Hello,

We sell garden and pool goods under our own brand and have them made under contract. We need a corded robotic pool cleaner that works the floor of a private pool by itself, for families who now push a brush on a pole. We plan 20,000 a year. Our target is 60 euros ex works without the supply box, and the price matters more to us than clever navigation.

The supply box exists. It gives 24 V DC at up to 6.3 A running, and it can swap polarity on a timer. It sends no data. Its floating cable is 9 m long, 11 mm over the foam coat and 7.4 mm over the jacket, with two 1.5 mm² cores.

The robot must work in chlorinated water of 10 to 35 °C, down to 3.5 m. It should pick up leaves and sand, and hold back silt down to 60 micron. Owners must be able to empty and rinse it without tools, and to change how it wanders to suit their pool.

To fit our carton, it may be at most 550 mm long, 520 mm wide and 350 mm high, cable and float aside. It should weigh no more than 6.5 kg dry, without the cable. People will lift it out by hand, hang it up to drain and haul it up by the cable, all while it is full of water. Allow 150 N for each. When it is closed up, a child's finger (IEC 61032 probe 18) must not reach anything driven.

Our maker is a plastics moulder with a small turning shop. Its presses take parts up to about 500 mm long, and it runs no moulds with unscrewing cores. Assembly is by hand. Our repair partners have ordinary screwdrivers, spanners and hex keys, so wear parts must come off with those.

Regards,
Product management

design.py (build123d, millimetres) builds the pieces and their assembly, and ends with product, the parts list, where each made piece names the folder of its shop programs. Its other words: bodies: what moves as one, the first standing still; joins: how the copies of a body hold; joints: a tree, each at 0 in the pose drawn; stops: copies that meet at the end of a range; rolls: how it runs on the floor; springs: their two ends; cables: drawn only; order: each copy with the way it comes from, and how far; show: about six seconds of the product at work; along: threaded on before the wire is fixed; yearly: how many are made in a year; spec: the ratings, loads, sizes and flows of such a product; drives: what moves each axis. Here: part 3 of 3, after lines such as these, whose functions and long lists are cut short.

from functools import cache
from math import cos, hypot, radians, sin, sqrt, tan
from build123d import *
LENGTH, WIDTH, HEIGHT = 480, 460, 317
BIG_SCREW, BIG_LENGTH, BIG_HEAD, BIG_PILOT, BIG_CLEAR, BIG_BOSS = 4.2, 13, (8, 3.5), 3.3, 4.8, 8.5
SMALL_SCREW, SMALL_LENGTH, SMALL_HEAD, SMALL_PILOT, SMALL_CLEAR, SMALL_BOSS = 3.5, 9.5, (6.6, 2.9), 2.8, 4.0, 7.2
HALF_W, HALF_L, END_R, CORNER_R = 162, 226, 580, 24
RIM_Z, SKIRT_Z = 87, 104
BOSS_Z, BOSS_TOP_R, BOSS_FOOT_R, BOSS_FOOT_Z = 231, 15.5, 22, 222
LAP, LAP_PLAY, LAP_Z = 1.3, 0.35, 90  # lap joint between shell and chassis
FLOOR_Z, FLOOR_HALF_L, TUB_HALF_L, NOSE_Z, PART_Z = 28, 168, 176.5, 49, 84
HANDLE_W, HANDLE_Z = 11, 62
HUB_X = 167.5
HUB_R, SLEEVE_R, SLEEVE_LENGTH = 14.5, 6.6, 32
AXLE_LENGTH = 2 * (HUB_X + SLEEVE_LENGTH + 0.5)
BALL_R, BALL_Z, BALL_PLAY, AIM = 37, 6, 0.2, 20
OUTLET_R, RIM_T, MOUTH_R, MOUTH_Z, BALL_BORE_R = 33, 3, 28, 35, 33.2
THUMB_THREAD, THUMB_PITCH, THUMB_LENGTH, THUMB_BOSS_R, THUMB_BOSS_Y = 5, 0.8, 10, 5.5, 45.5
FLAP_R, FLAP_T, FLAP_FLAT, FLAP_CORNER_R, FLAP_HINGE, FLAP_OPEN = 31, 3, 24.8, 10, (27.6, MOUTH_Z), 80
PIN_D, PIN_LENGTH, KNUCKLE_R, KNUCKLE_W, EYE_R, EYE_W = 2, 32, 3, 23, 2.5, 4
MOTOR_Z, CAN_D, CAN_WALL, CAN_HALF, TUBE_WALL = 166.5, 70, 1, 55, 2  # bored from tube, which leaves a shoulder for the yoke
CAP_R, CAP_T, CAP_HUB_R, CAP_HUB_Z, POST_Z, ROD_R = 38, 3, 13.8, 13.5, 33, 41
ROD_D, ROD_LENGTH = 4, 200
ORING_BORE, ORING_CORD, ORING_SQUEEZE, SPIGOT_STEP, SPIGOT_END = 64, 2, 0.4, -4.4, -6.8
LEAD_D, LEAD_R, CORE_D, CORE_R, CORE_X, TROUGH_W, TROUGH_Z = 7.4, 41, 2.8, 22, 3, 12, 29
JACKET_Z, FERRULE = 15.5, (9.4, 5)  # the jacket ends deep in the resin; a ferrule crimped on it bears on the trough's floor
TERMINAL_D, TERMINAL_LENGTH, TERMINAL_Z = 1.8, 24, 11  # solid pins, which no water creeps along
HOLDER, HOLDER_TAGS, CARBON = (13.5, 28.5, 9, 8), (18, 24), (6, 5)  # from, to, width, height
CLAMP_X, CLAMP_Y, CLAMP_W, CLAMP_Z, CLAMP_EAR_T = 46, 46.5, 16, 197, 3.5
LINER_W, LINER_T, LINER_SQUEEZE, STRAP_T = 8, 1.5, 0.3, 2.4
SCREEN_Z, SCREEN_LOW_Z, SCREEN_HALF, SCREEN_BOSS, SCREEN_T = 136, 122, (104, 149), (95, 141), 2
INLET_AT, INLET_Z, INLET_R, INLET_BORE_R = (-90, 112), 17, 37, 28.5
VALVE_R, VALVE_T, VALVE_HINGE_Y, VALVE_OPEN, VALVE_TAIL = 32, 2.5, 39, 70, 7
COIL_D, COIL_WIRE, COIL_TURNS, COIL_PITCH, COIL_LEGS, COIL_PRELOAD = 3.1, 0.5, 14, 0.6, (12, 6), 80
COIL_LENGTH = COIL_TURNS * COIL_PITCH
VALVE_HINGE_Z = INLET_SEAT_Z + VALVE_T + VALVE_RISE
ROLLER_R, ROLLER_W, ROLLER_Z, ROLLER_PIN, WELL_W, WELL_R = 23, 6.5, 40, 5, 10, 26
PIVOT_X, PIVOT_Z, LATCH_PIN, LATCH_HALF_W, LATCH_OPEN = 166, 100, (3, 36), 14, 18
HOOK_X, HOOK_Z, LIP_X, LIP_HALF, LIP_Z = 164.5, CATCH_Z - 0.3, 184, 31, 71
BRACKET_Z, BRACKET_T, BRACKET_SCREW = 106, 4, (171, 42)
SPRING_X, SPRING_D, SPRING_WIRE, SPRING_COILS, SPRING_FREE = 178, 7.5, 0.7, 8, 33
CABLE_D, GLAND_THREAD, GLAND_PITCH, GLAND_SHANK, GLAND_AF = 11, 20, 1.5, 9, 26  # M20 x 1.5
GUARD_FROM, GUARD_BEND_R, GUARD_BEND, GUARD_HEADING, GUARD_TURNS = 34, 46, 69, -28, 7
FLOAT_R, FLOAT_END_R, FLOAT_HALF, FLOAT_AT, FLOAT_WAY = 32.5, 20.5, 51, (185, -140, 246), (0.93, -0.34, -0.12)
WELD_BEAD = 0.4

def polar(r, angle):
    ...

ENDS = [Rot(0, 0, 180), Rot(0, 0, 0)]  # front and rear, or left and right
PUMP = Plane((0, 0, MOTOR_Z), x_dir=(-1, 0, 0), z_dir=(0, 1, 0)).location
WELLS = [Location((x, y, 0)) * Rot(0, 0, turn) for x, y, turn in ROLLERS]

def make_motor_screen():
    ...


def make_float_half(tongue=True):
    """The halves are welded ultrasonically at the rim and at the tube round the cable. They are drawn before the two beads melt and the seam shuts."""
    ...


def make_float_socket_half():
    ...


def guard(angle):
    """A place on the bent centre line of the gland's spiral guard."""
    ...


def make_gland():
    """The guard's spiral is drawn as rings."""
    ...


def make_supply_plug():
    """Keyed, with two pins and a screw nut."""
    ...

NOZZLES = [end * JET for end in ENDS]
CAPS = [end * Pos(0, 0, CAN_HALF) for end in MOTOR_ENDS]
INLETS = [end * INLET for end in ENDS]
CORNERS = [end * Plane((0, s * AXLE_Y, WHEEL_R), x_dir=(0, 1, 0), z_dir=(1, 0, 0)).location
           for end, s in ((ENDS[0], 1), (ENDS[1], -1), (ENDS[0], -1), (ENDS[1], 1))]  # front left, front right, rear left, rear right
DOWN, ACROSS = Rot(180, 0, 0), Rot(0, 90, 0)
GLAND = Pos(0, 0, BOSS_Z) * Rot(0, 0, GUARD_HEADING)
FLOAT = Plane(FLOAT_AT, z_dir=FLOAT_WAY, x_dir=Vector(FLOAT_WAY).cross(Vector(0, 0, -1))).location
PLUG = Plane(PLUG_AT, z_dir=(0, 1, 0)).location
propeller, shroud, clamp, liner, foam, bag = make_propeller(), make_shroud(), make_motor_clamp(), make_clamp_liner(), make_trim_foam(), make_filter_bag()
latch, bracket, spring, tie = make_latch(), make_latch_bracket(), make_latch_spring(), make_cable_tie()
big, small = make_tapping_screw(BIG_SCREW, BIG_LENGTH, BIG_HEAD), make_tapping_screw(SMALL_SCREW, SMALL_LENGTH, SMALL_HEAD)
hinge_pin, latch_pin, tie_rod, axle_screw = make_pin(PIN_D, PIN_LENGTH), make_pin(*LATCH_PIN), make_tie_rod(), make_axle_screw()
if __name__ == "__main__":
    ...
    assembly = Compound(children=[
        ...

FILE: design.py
        *[end * Pos(s * CLAMP_X, CLAMP_Y, CLAMP_Z - CLAMP_EAR_T) * DOWN * big for end in ENDS for s in (-1, 1)],  # Clamp screw
        *[end * foam for end in ENDS],  # Trim foam
        Pos() * make_motor_screen(),  # Motor screen-1
        *[end * Pos(SCREEN_BOSS[0], s * SCREEN_BOSS[1], SCREEN_Z) * DOWN * big for end in ENDS for s in (-1, 1)],  # Screen screw
        *[end * latch for end in ENDS],  # Latch
        *[end * bracket for end in ENDS],  # Latch bracket
        *[end * Pos(PIVOT_X, LATCH_PIN[1] / 2, PIVOT_Z) * Rot(90, 0, 0) * latch_pin for end in ENDS],  # Latch pin
        *[end * Pos(SPRING_X, 0, HOOK_Z) * spring for end in ENDS],  # Latch spring
        *[end * Pos(BRACKET_SCREW[0], s * BRACKET_SCREW[1], BRACKET_Z) * DOWN * big for end in ENDS for s in (-1, 1)],  # Bracket screw
        GLAND * make_gland(),  # Cable gland-1
        FLOAT * Pos(0, 0, WELD_BEAD / 2) * make_float_half(),  # Float half-1
        FLOAT * DOWN * Pos(0, 0, WELD_BEAD / 2) * make_float_socket_half(),  # Float socket half-1
        *[FLOAT * turn * Pos(0, 0, FLOAT_HALF + WELD_BEAD / 2) * Rot(0, 0, 50) * tie for turn in (DOWN, Rot())],  # Cable tie
        PLUG * make_supply_plug(),  # Supply plug-1
    ])


def made(material, finish, *names):
    return {name: {"folder": name.lower().replace(" ", "_"), "material": material, "finish": finish} for name in names}


def bought(what, material, finish, *names, **more):
    return {name: {"bought": what, "material": material, "finish": finish, **more} for name in names}


def copies(name, count):
    return [f"{name}-{k + 1}" for k in range(count)]


def spot(place, x=0, y=0, z=0):
    return [round(v, 3) for v in (place * Pos(x, y, z)).position]


def way(place, x=0, y=0, z=0):
    return [round(v, 5) for v in (place * Pos(x, y, z)).position - place.position]


def hinge(name, on, place, at, axis, **more):
    return {"name": name, "type": "hinge", "on": on, "moves": name, "at": spot(place, *at), "axis": way(place, *axis), **more}


def put(*names, way_in=None, travel=40, **more):
    return {"put": list(names), **({"from": way_in, "travel": travel} if way_in else {}), **more}


def group(name, *steps):
    return {"group": name, "steps": list(steps)}


A4, STEEL, BLACK, UP, UNDER = "stainless steel 316", "stainless steel", "black plastic", [0, 0, 1], [0, 0, -1]
MOTOR = "brushed DC motor set 24 V 6.3 A, 110 W at 3000 rpm, 0.35 N m: magnet yoke, and armature wound and balanced on the shaft"
END_NAMES, SIDE_NAMES, WHEEL_NAMES = ("front", "rear"), ("left", "right"), ("front left wheel", "front right wheel", "rear left wheel", "rear right wheel")

pieces = {
    **made("ABS", "#2468e8 plastic", "Shell"),
    **made("ABS", "#1f3a8f plastic", "Wheel"),
    **made("ABS", BLACK, "Chassis", "Inlet", "Nozzle collar", "Duct", "Outlet", "Outlet flap", "Shroud", "Motor clamp", "Latch bracket", "Float half", "Float socket half"),
    **made("acetal (POM)", BLACK, "Inlet flap", "Guide roller", "Roller keeper", "Axle bush", "Latch"),
    **made("PP", BLACK, "Brush strip"),
    **made("PP", "grey plastic", "Filter frame", "Motor screen"),
    **made("PP-GF30", "grey plastic", "Propeller"),
    **made("PBT-GF30", BLACK, "Motor cap", "Cable cap"),
    **made("TPE", "black rubber", "Tyre", "Hub plug"),
    **made("felt", "white felt", "Filter bag"),  # polypropylene needle felt, 50 micron

    **made("foam", "white foam", "Trim foam"),  # closed-cell polyethylene
    **made("foam", "black rubber", "Duct gasket"),  # self-adhesive closed-cell EPDM sponge
    **made(A4, STEEL, "Axle", "Motor can", "Pump shaft", "Latch spring", "Inlet spring"),
    **made("FR4", "green", "Suppressor board"),
    **bought(f"TAPPING {BIG_SCREW}x{BIG_LENGTH}", A4, STEEL, "Inlet screw", "Clamp screw", "Screen screw", "Bracket screw"),
    **bought(f"TAPPING {SMALL_SCREW}x{SMALL_LENGTH}", A4, STEEL, "Brush screw", "Keeper screw", "Duct screw", "Board screw"),
    **bought(f"hinge pin {PIN_D} x {PIN_LENGTH} with a knurled end", A4, STEEL, "Inlet pin", "Outlet pin"),
    **bought("hinge pin {} x {} with a knurled end".format(*LATCH_PIN), A4, STEEL, "Latch pin"),
    **bought("ISO7380 M4x10", A4, STEEL, "Axle screw"),  # bought with a nylon locking patch, since the wheel rubs on its washer
    **bought("large washer ISO 7093 M4, A4", A4, STEEL, "Axle washer"),
    **bought("nylon mudguard washer 8.4 x 30 x 2.5", "PA6", "grey plastic", "Thrust washer"),
    **bought("ISO7089 M6", A4, STEEL, "Shoulder washer"),
    **bought("ISO7089 M5", A4, STEEL, "Propeller washer"),
    **bought("ISO7040 M5", A4, STEEL, "Propeller nut"),
    **bought("ISO10511 M4", A4, STEEL, "Rod nut"),
    **bought(f"ROD M{ROD_D}x{ROD_LENGTH}", A4, STEEL, "Tie rod"),
    **bought(f"ORING {ORING_BORE}x{ORING_CORD}", "rubber NBR", "black rubber", "Cap O-ring"),
    **bought("twin-lip radial shaft seal 8 x 19 x 7, NBR, stainless spring", "rubber NBR", "black rubber", "Shaft seal", grams=4),
    **bought("BEARING 608", "bearing steel 100Cr6", "steel", "Bearing outer ring", "Bearing inner ring"),
    **bought("wave washer for a 608 bearing, 1.8 high when free", "spring steel", "steel", "Wave washer", grams=0.4),
    **bought(MOTOR, "mild steel S235", "zinc steel", "Motor stator", grams=570),
    **bought(MOTOR, "electrical steel M400-50A", "copper", "Motor armature", grams=590),
    **bought("brush holder with spring and bevelled carbon {} x {}, 8 A, with solder tags".format(*CARBON), "brass C260", "brass", "Brush holder", grams=4),
    **bought(f"tinned terminal pin {TERMINAL_D} x {TERMINAL_LENGTH} with a knurled end, 15 A", "brass C260", "brass", "Terminal pin"),
    **bought(f"sprung socket for a {TERMINAL_D} pin, 15 A, to solder into a board", "brass C260", "brass", "Pin socket"),
    **bought(f"crimp ferrule for a {LEAD_D} cable", A4, STEEL, "Cable ferrule"),
    **bought("epoxy potting resin", "resin", BLACK, "Potting", grams=10),
    **bought("push-on edge trim for a 1.8 wall, with a side bulb of closed-cell EPDM sponge", "foam", "black rubber", "Frame seal", grams=30),
    **bought("nylon bristle tufts, 0.15 filament", "PA6", "#48484c plastic", "Bristles", grams=12),
    **bought(f"self-adhesive EPDM strip {LINER_W} x {LINER_T}, 40 Shore A", "rubber EPDM", "black rubber", "Clamp liner"),
    **bought(f"lobed thumb screw M{THUMB_THREAD} x {THUMB_LENGTH}, nylon", "PA6", BLACK, "Thumb screw", grams=4,
             threads=[{"male": True, "d": THUMB_THREAD, "pitch": THUMB_PITCH, "from": [0, 0, 0], "to": [0, 0, THUMB_LENGTH]}]),
    **bought("cable gland M20 x 1.5 with spiral bend guard, IP68", "PA6", BLACK, "Cable gland", grams=24,
             threads=[{"male": True, "d": GLAND_THREAD, "pitch": GLAND_PITCH, "from": [0, 0, 0], "to": [0, 0, -GLAND_SHANK]}]),
    **bought("cable tie 4.8 mm", "PA6", "white plastic", "Cable tie", grams=1),
    **bought("keyed 2-pin plug with screw nut, 24 V 15 A, IP67", "PA6", BLACK, "Supply plug", grams=25),
}
pieces["Shell"]["threads"] = [{"male": False, "d": GLAND_THREAD, "pitch": GLAND_PITCH, "from": [0, 0, BOSS_Z], "to": [0, 0, BOSS_Z - GLAND_SHANK]}]

bodies, joints, stops, joins, springs = {"chassis": ["Chassis-1"]}, [], [], [], []
chassis_steps, shell_steps = [put("Chassis-1")], [put("Shell-1")]
LATCHES_OPEN = {f"{side} latch": LATCH_OPEN for side in SIDE_NAMES}

# The shell lifts off with the pump when both latches are pressed. The plug and the ties sit on the cable, and count with the shell
bodies["shell"] = ["Shell-1", "Motor can-1", "Motor stator-1", "Motor cap-1", "Cable cap-1", "Potting-1", "Suppressor board-1", "Wave washer-1", "Motor screen-1",
                   "Cable gland-1", "Cable ferrule-1", "Supply plug-1",
                   *[copy for name in ("Nozzle collar", "Duct", "Duct gasket", "Brush holder", "Pin socket", "Terminal pin", "Board screw", "Cap O-ring", "Shaft seal", "Bearing outer ring", "Shroud", "Motor clamp", "Clamp liner", "Trim foam",
                                       "Latch bracket", "Latch pin", "Latch spring", "Cable tie") for copy in copies(name, 2)],
                   *[copy for name in ("Duct screw", "Tie rod", "Clamp screw", "Screen screw", "Bracket screw") for copy in copies(name, 4)], *copies("Rod nut", 8)]
bodies["pump"] = ["Pump shaft-1", "Motor armature-1", *[copy for name in ("Bearing inner ring", "Shoulder washer", "Propeller", "Propeller washer", "Propeller nut") for copy in copies(name, 2)]]
joints += [{"name": "shell", "type": "slide", "on": "chassis", "moves": "shell", "at": [0, 0, RIM_Z], "axis": UP, "range": [0, 80], "comes_out": True, "holds_by": "hand", "after": LATCHES_OPEN},
           hinge("pump", "shell", PUMP, (0, 0, 0), (0, 0, 1)), hinge("float", "shell", FLOAT, (0, 0, 0), (0, 0, 1), slack=True)]
bodies["float"] = ["Float half-1", "Float socket half-1"]  # a bead on the cable, between two ties
stops.append({"joint": "shell", "at": 0, "between": ["Shell-1", "Chassis-1"]})

for k, (end, at) in enumerate(zip(END_NAMES, INLETS), 1):
    name = f"{end} inlet flap"
    bodies[name] = [f"Inlet flap-{k}"]
    joints.append(hinge(name, "chassis", at, (0, VALVE_HINGE_Y, VALVE_HINGE_Z), (-1, 0, 0), range=[0, VALVE_OPEN], holds_by="load"))
    stops += [{"joint": name, "at": angle, "between": [f"Inlet flap-{k}", f"Inlet-{k}"]} for angle in (0, VALVE_OPEN)]
    springs.append({"copy": f"Inlet spring-{k}", "from": ["chassis", spot(at, COIL_LENGTH / 2, VALVE_HINGE_Y + COIL_LEGS[1], VALVE_HINGE_Z - COIL_D / 2)],
                    "to": [name, spot(at, -COIL_LENGTH / 2, VALVE_HINGE_Y - COIL_LEGS[0], VALVE_HINGE_Z - COIL_D / 2)]})
    joins += [[f"Inlet pin-{k}", f"Inlet-{k}", "press"], [f"Bristles-{k}", f"Brush strip-{k}", "press"]]  # the tufts are driven in with wire staples
    chassis_steps += [group(f"{end} inlet", put(f"Inlet-{k}"), put(f"Inlet flap-{k}", way_in=UP), put(f"Inlet spring-{k}", way_in=UP),
                            put(f"Inlet pin-{k}", way_in=way(at, x=1), travel=70)),
                      put(f"@{end} inlet", way_in=UP, travel=90), put(f"Inlet screw-{2 * k - 1}", f"Inlet screw-{2 * k}", way_in=UP, travel=60),
                      group(f"{end} brush", put(f"Brush strip-{k}"), put(f"Bristles-{k}", way_in=UNDER)),
                      put(f"@{end} brush", way_in=UNDER), put(f"Brush screw-{2 * k - 1}", f"Brush screw-{2 * k}", way_in=UNDER, travel=50)]

for k, at in enumerate(WELLS, 1):
    name = f"guide roller {k}"
    bodies[name] = [f"Guide roller-{k}"]
    joints.append(hinge(name, "chassis", at, (0, 0, ROLLER_Z), (1, 0, 0)))
    chassis_steps += [group(f"guide {k}", put(f"Roller keeper-{k}"), put(f"Guide roller-{k}", way_in=way(at, x=-1), travel=20)),
                      put(f"@guide {k}", way_in=UNDER, travel=60), put(f"Keeper screw-{k}", way_in=UNDER)]

chassis_steps += [*[put(f"Axle bush-{k}", way_in=way(at, z=1), travel=20) for k, at in enumerate(CORNERS, 1)], put("Axle-1", "Axle-2", way_in=[1, 0, 0], travel=AXLE_LENGTH)]
for k, (name, at) in enumerate(zip(WHEEL_NAMES, CORNERS), 1):
    out = way(at, z=1)
    bodies[name] = [f"Wheel-{k}", f"Tyre-{k}", f"Hub plug-{k}"]
    joints.append({"name": name, "type": "hinge", "on": "chassis", "moves": name, "at": spot(at, z=HUB_X + SLEEVE_LENGTH / 2), "axis": [1, 0, 0]})
    joins += [[f"Tyre-{k}", f"Wheel-{k}", "press"], [f"Hub plug-{k}", f"Wheel-{k}", "press"]]
    chassis_steps += [put(f"Thrust washer-{k}", way_in=out, travel=45), group(f"{name} set", put(f"Wheel-{k}"), put(f"Tyre-{k}", way_in=out, travel=50)),
                      put(f"@{name} set", way_in=out, travel=50), *[put(f"{piece}-{k}", way_in=out, travel=45) for piece in ("Axle washer", "Axle screw", "Hub plug")]]

# The filter lifts out in one piece for rinsing
joins += [*[[bag, "Filter frame-1", "weld"] for bag in copies("Filter bag", 2)], ["Frame seal-1", "Filter frame-1", "press"], ["Filter frame-1", "Chassis-1", "rests"]]
chassis_steps += [group("filter", put("Filter frame-1"), put(*copies("Filter bag", 2), way_in=UNDER, travel=60), put("Frame seal-1", way_in=UP, travel=50)),
                  put("@filter", way_in=UP, travel=60)]

for k, (end, at) in enumerate(zip(END_NAMES, NOZZLES), 1):
    nozzle, lid, screw, out, back = f"{end} nozzle", f"{end} flap", f"{end} thumb screw", way(at, z=1), way(at, z=-1)
    bodies.update({nozzle: [f"Outlet-{k}", f"Outlet pin-{k}"], lid: [f"Outlet flap-{k}"], screw: [f"Thumb screw-{k}"]})
    joints += [hinge(screw, "shell", at, (0, THUMB_BOSS_Y, BALL_Z), (0, 1, 0), type="screw", pitch=THUMB_PITCH, range=[0, 12 * 360], comes_out=True),
               hinge(nozzle, "shell", at, (0, 0, BALL_Z), (0, 0, 1), type="ball", range=[-AIM, AIM], after={screw: 180}, holds_by=[f"Thumb screw-{k}", f"Outlet-{k}"]),
               hinge(lid, nozzle, at, (0, *FLAP_HINGE), (-1, 0, 0), range=[0, FLAP_OPEN], holds_by="load")]
    stops += [{"joint": lid, "at": angle, "between": [f"Outlet flap-{k}", f"Outlet-{k}"]} for angle in (0, FLAP_OPEN)]
    stops += [{"joint": f"{nozzle}.{swing}", "at": angle, "between": [f"Outlet-{k}", f"Nozzle collar-{k}"]} for swing in ("tilt", "lean") for angle in (-AIM, AIM)]
    joins += [[f"Outlet pin-{k}", f"Outlet-{k}", "press"], [f"Duct gasket-{k}", f"Duct-{k}", "glue"]]
    shell_steps += [group(f"{end} swivel", put(f"Nozzle collar-{k}"), put(f"Outlet-{k}", way_in=back, travel=55), put(f"Outlet flap-{k}", way_in=out, travel=20),
                          put(f"Outlet pin-{k}", way_in=way(at, x=1), travel=55)),
                    put(f"@{end} swivel", way_in=out), group(f"{end} duct", put(f"Duct-{k}"), put(f"Duct gasket-{k}", way_in=back, travel=20)), put(f"@{end} duct", way_in=back),
                    put(f"Duct screw-{2 * k - 1}", f"Duct screw-{2 * k}", way_in=back, travel=50), put(f"Thumb screw-{k}", way_in=way(at, y=1), travel=25)]

FRONT, REAR = [0, -1, 0], [0, 1, 0]
joins += [["Motor stator-1", "Motor can-1", "glue"], ["Motor armature-1", "Pump shaft-1", "press"], ["Potting-1", "Cable cap-1", "glue"],
          ["Shaft seal-1", "Motor cap-1", "press"], ["Shaft seal-2", "Cable cap-1", "press"], ["Float half-1", "Float socket half-1", "weld"],
          ["Cable ferrule-1", "Potting-1", "glue"], *[[f"Clamp liner-{k}", f"Motor clamp-{k}", "glue"] for k in (1, 2)],
          *[join for k in (1, 2) for join in ([f"Terminal pin-{k}", "Cable cap-1", "press"], [f"Pin socket-{k}", "Suppressor board-1", "solder"],
                                              [f"Brush holder-{k}", "Suppressor board-1", "solder"])],
          *[[f"Bearing inner ring-{k}", "Pump shaft-1", "glue"] for k in (1, 2)]]  # slid on with retaining compound; the outer rings are a sliding fit, preloaded by the wave washer
# The bearings are glued, and the shaft wiped, before any seal comes near. The cable cap goes onto the rotor in the open, where the carbons can be held back
motor_steps = [put("Motor can-1"), put("Motor stator-1", way_in=REAR, travel=120),
               *[group(f"strap {k}", put(f"Motor clamp-{k}"), put(f"Clamp liner-{k}", way_in=UP, travel=75)) for k in (1, 2)],
               put("@strap 1", way_in=UNDER, travel=75), put("@strap 2", way_in=UNDER, travel=75),
               group("rotor", put("Pump shaft-1"), put("Motor armature-1", way_in=REAR, travel=170),
                     *[put(f"Bearing outer ring-{k}", f"Bearing inner ring-{k}", way_in=out, travel=80) for k, out in ((1, FRONT), (2, REAR))],
                     group("rear cap", put("Cable cap-1"), put("Shaft seal-2", way_in=FRONT), put("Cap O-ring-2", way_in=FRONT), put(*copies("Terminal pin", 2), way_in=REAR, travel=50),
                           put("Cable ferrule-1", way_in=REAR), put("Potting-1", in_place="poured"),
                           group("brush gear", put("Suppressor board-1"), put(*copies("Brush holder", 2), way_in=FRONT, travel=20), put(*copies("Pin socket", 2), way_in=FRONT, travel=20)),
                           put("@brush gear", way_in=FRONT), put(*copies("Board screw", 2), way_in=FRONT)),
                     put("@rear cap", way_in=REAR, travel=90)),
               put("@rotor", way_in=REAR, travel=180),
               group("front cap", put("Motor cap-1"), put("Shaft seal-1", way_in=REAR), put("Wave washer-1", way_in=REAR), put("Cap O-ring-1", way_in=REAR)),
               put("@front cap", way_in=FRONT, travel=80),
               put("Shroud-1", way_in=FRONT), put("Shroud-2", way_in=REAR), put(*copies("Tie rod", 4), way_in=FRONT, travel=ROD_LENGTH + 20),
               put(*copies("Rod nut", 8)[:4], way_in=FRONT), put(*copies("Rod nut", 8)[4:], way_in=REAR),
               *[put(f"{piece}-{k}", way_in=out) for k, out in ((1, FRONT), (2, REAR)) for piece in ("Shoulder washer", "Propeller", "Propeller washer", "Propeller nut")]]
shell_steps += [put("Cable gland-1", way_in=UP, travel=20), group("pump unit", *motor_steps), put("@pump unit", way_in=UNDER, travel=150),
                put(*copies("Clamp screw", 4), way_in=UNDER, travel=150),
                put(*copies("Trim foam", 2), way_in=UNDER, travel=140), put("Motor screen-1", way_in=UNDER, travel=80), put(*copies("Screen screw", 4), way_in=UNDER, travel=90)]

last_steps = [group("base", *chassis_steps), put("@base", way_in=UNDER, travel=160)]
for k, (side, at) in enumerate(zip(SIDE_NAMES, ENDS), 1):
    name = f"{side} latch"
    bodies[name] = [f"Latch-{k}"]
    joints.append(hinge(name, "shell", at, (PIVOT_X, 0, PIVOT_Z), (0, -1, 0), range=[0, LATCH_OPEN]))
    stops += [{"joint": name, "at": 0, "between": [f"Latch-{k}", "Chassis-1"]}, {"joint": name, "at": LATCH_OPEN, "between": [f"Latch-{k}", "Shell-1"]}]
    springs.append({"copy": f"Latch spring-{k}", "from": ["shell", spot(at, SPRING_X, 0, BRACKET_Z)], "to": [name, spot(at, SPRING_X, 0, HOOK_Z)]})
    joins.append([f"Latch pin-{k}", f"Latch bracket-{k}", "press"])
    last_steps += [group(f"{name} set", put(f"Latch bracket-{k}"), put(f"Latch spring-{k}", way_in=UNDER, travel=20), put(f"Latch-{k}", way_in=UNDER), put(f"Latch pin-{k}", way_in=way(at, y=-1), travel=70)),
                   put(f"@{name} set", path=[way(at, x=5.5), [0, 0, -50]]), put(f"Bracket screw-{2 * k - 1}", f"Bracket screw-{2 * k}", way_in=UNDER, travel=60)]

last_steps += [group("float set", put("Float half-1"), put("Float socket half-1", way_in=way(FLOAT, z=-1), travel=20)), put("@float set", way_in=way(FLOAT, z=1), travel=60),
               put(*copies("Cable tie", 2), in_place="tied"), put("Supply plug-1", way_in=REAR, travel=30)]


def run(d, finish, *points):
    return {"d": d, "finish": finish, "through": [["float" if place is FLOAT and not any(at) else "shell", spot(place, *at), way(place, *along)] for place, at, along in points]}


def potted(side, angle):
    """A point on the half turn that a core makes in the resin."""
    across, up = polar(LOOP_R, angle)
    x = CORE_X - (CORE_X - CORE_D / 2 - 0.3) * (1 + across / LOOP_R) / 2
    return CAP, (side * x, CORE_R + LOOP_R + across, JACKET_Z + up), (0, -up / LOOP_R, across / LOOP_R)


# One rail: 24 V DC, 6.3 A running and 14 A at the start, from the supply box, a cabinet of its own that holds the transformer, the fuse,
# the reversing relays, the timer and the off key that cuts the motor. It reaches the motor by the keyed plug, the floating cable
# (2 x 1.5 mm2, 9 m, drawn shortened; its foam coat is stripped behind the gland's grip), two terminal pins potted in the cable cap,
# and the suppressor board, which plugs onto them and carries the brushes.
# The robot has no brake, encoder or sensor: the box watches the current.
HERE, CAP, Z, CORES = Pos(), CAPS[1], (0, 0, 1), ((-1, "red plastic"), (1, "blue plastic"))
LEAD_BEND, LOOP_R = 3.25 * LEAD_D, (LEAD_R - CORE_R) / 2
cables = [
    run(CABLE_D, "black rubber", (GLAND, (0, 0, 10), Z), (GLAND * guard(0), (0, 0, 0), Z), (GLAND * guard(GUARD_BEND / 2), (0, 0, 0), Z), (GLAND * guard(GUARD_BEND), (0, 0, 0), Z),
        (HERE, (54, -44, 314), (0.4, -0.9, 0)), (HERE, (84, -98, 296), (0.5, -0.5, -0.7)),
        *[(FLOAT, (0, 0, z), Z) for z in (-FLOAT_HALF - 5.5, -FLOAT_HALF - 2.4, 0, FLOAT_HALF + 2.4, FLOAT_HALF + 5.5)],
        (HERE, (285, -185, 246), (0.9, -0.4, 0.05)), (HERE, (400, -222, 150), (0.55, -0.05, -0.83)), (HERE, (455, -215, 30), (0.35, 0.55, -0.75)), (PLUG, (0, 0, 0), Z)),
    run(LEAD_D, "black rubber", (GLAND, (0, 0, 10), UNDER), (HERE, (0, 0, MOTOR_Z + LEAD_R + LEAD_BEND), UNDER),
        (HERE, (0, LEAD_BEND * (1 - sqrt(0.5)), MOTOR_Z + LEAD_R + LEAD_BEND * (1 - sqrt(0.5))), (0, 1, -1)), (PUMP, (0, LEAD_R, LEAD_BEND), Z), (CAP, (0, LEAD_R, CAP_T), Z), (CAP, (0, LEAD_R, JACKET_Z), Z)),
    *[run(CORE_D, colour, *[potted(s, angle) for angle in range(0, 181, 45)], (CAP, (s * CORE_X, CORE_R, TERMINAL_Z), UNDER)) for s, colour in CORES],
]

INLETS_OPEN = {f"{end} inlet flap": 45 for end in END_NAMES}
product = {
    "name": "Robotic pool cleaner",
    "yearly": 20000,
    "pieces": pieces,
    "bodies": bodies,
    "joins": joins,
    "joints": joints,
    "stops": stops,
    "springs": springs,
    "cables": cables,
    "drives": [{"joint": "pump", "by": ["Motor stator-1", "Motor armature-1"], "rated": 0.35, "peak": 0.8, "speed": 18000}],
    "rolls": {"along": [0, 1, 0], "wheels": [[name, f"Tyre-{k}"] for k, name in enumerate(WHEEL_NAMES, 1)]},
    "order": shell_steps + last_steps,
    "show": [{"move": {"pump": -360, "rear flap": 60, **INLETS_OPEN}, "seconds": 0.6},
             {"move": {"pump": -2160, "roll": -250}, "seconds": 2, "steady": True},
             {"move": {"rear flap": 0, "front thumb screw": 180, **dict.fromkeys(INLETS_OPEN, 0)}, "seconds": 0.5},
             {"move": {"front nozzle.tilt": AIM}, "seconds": 0.4},
             {"move": {"pump": -1800, "front thumb screw": 0, "front flap": 60, **INLETS_OPEN}, "seconds": 0.6},
             {"move": {"pump": 0, "roll": 0}, "seconds": 2, "steady": True}],
    "spec": {"size": [None, LENGTH, HEIGHT], "grams": 5050, "volts": 24, "watts": 170, "ip": 68, "depth_m": 3.5, "rpm": 3000, "celsius": [10, 35],
             "loads": [*[{"on": "Chassis-1", "newtons": 150, "way": pull, "at": [0, HANDLE_W / 2 - HALF_L, PART_Z]} for pull in (UP, FRONT)],  # lifted by a handle and hanging from it, full of water
                       {"on": "Cable cap-1", "newtons": 150, "way": FRONT, "at": spot(CAP, 0, LEAD_R, CAP_T)}],  # hauled up by the cable
             "flows": [*[{"of": "water", "bar": 0.07, "in": spot(at, z=5), "out": spot(at, z=LAP_Z - INLET_Z + 10), "bore": 30,
                          "open": {f"{end} inlet flap": VALVE_OPEN}, "shut": {f"{end} inlet flap": 0}} for end, at in zip(END_NAMES, INLETS)],
                       *[{"of": "water", "bar": 0.07, "in": spot(cap, 25, 0, POST_Z - 8), "out": spot(at, z=MOUTH_Z - 3), "bore": 5,  # filtered, between the grille's bars
                          "open": {f"{end} flap": FLAP_OPEN}} for end, cap, at in zip(END_NAMES, CAPS, NOZZLES)]]},
}
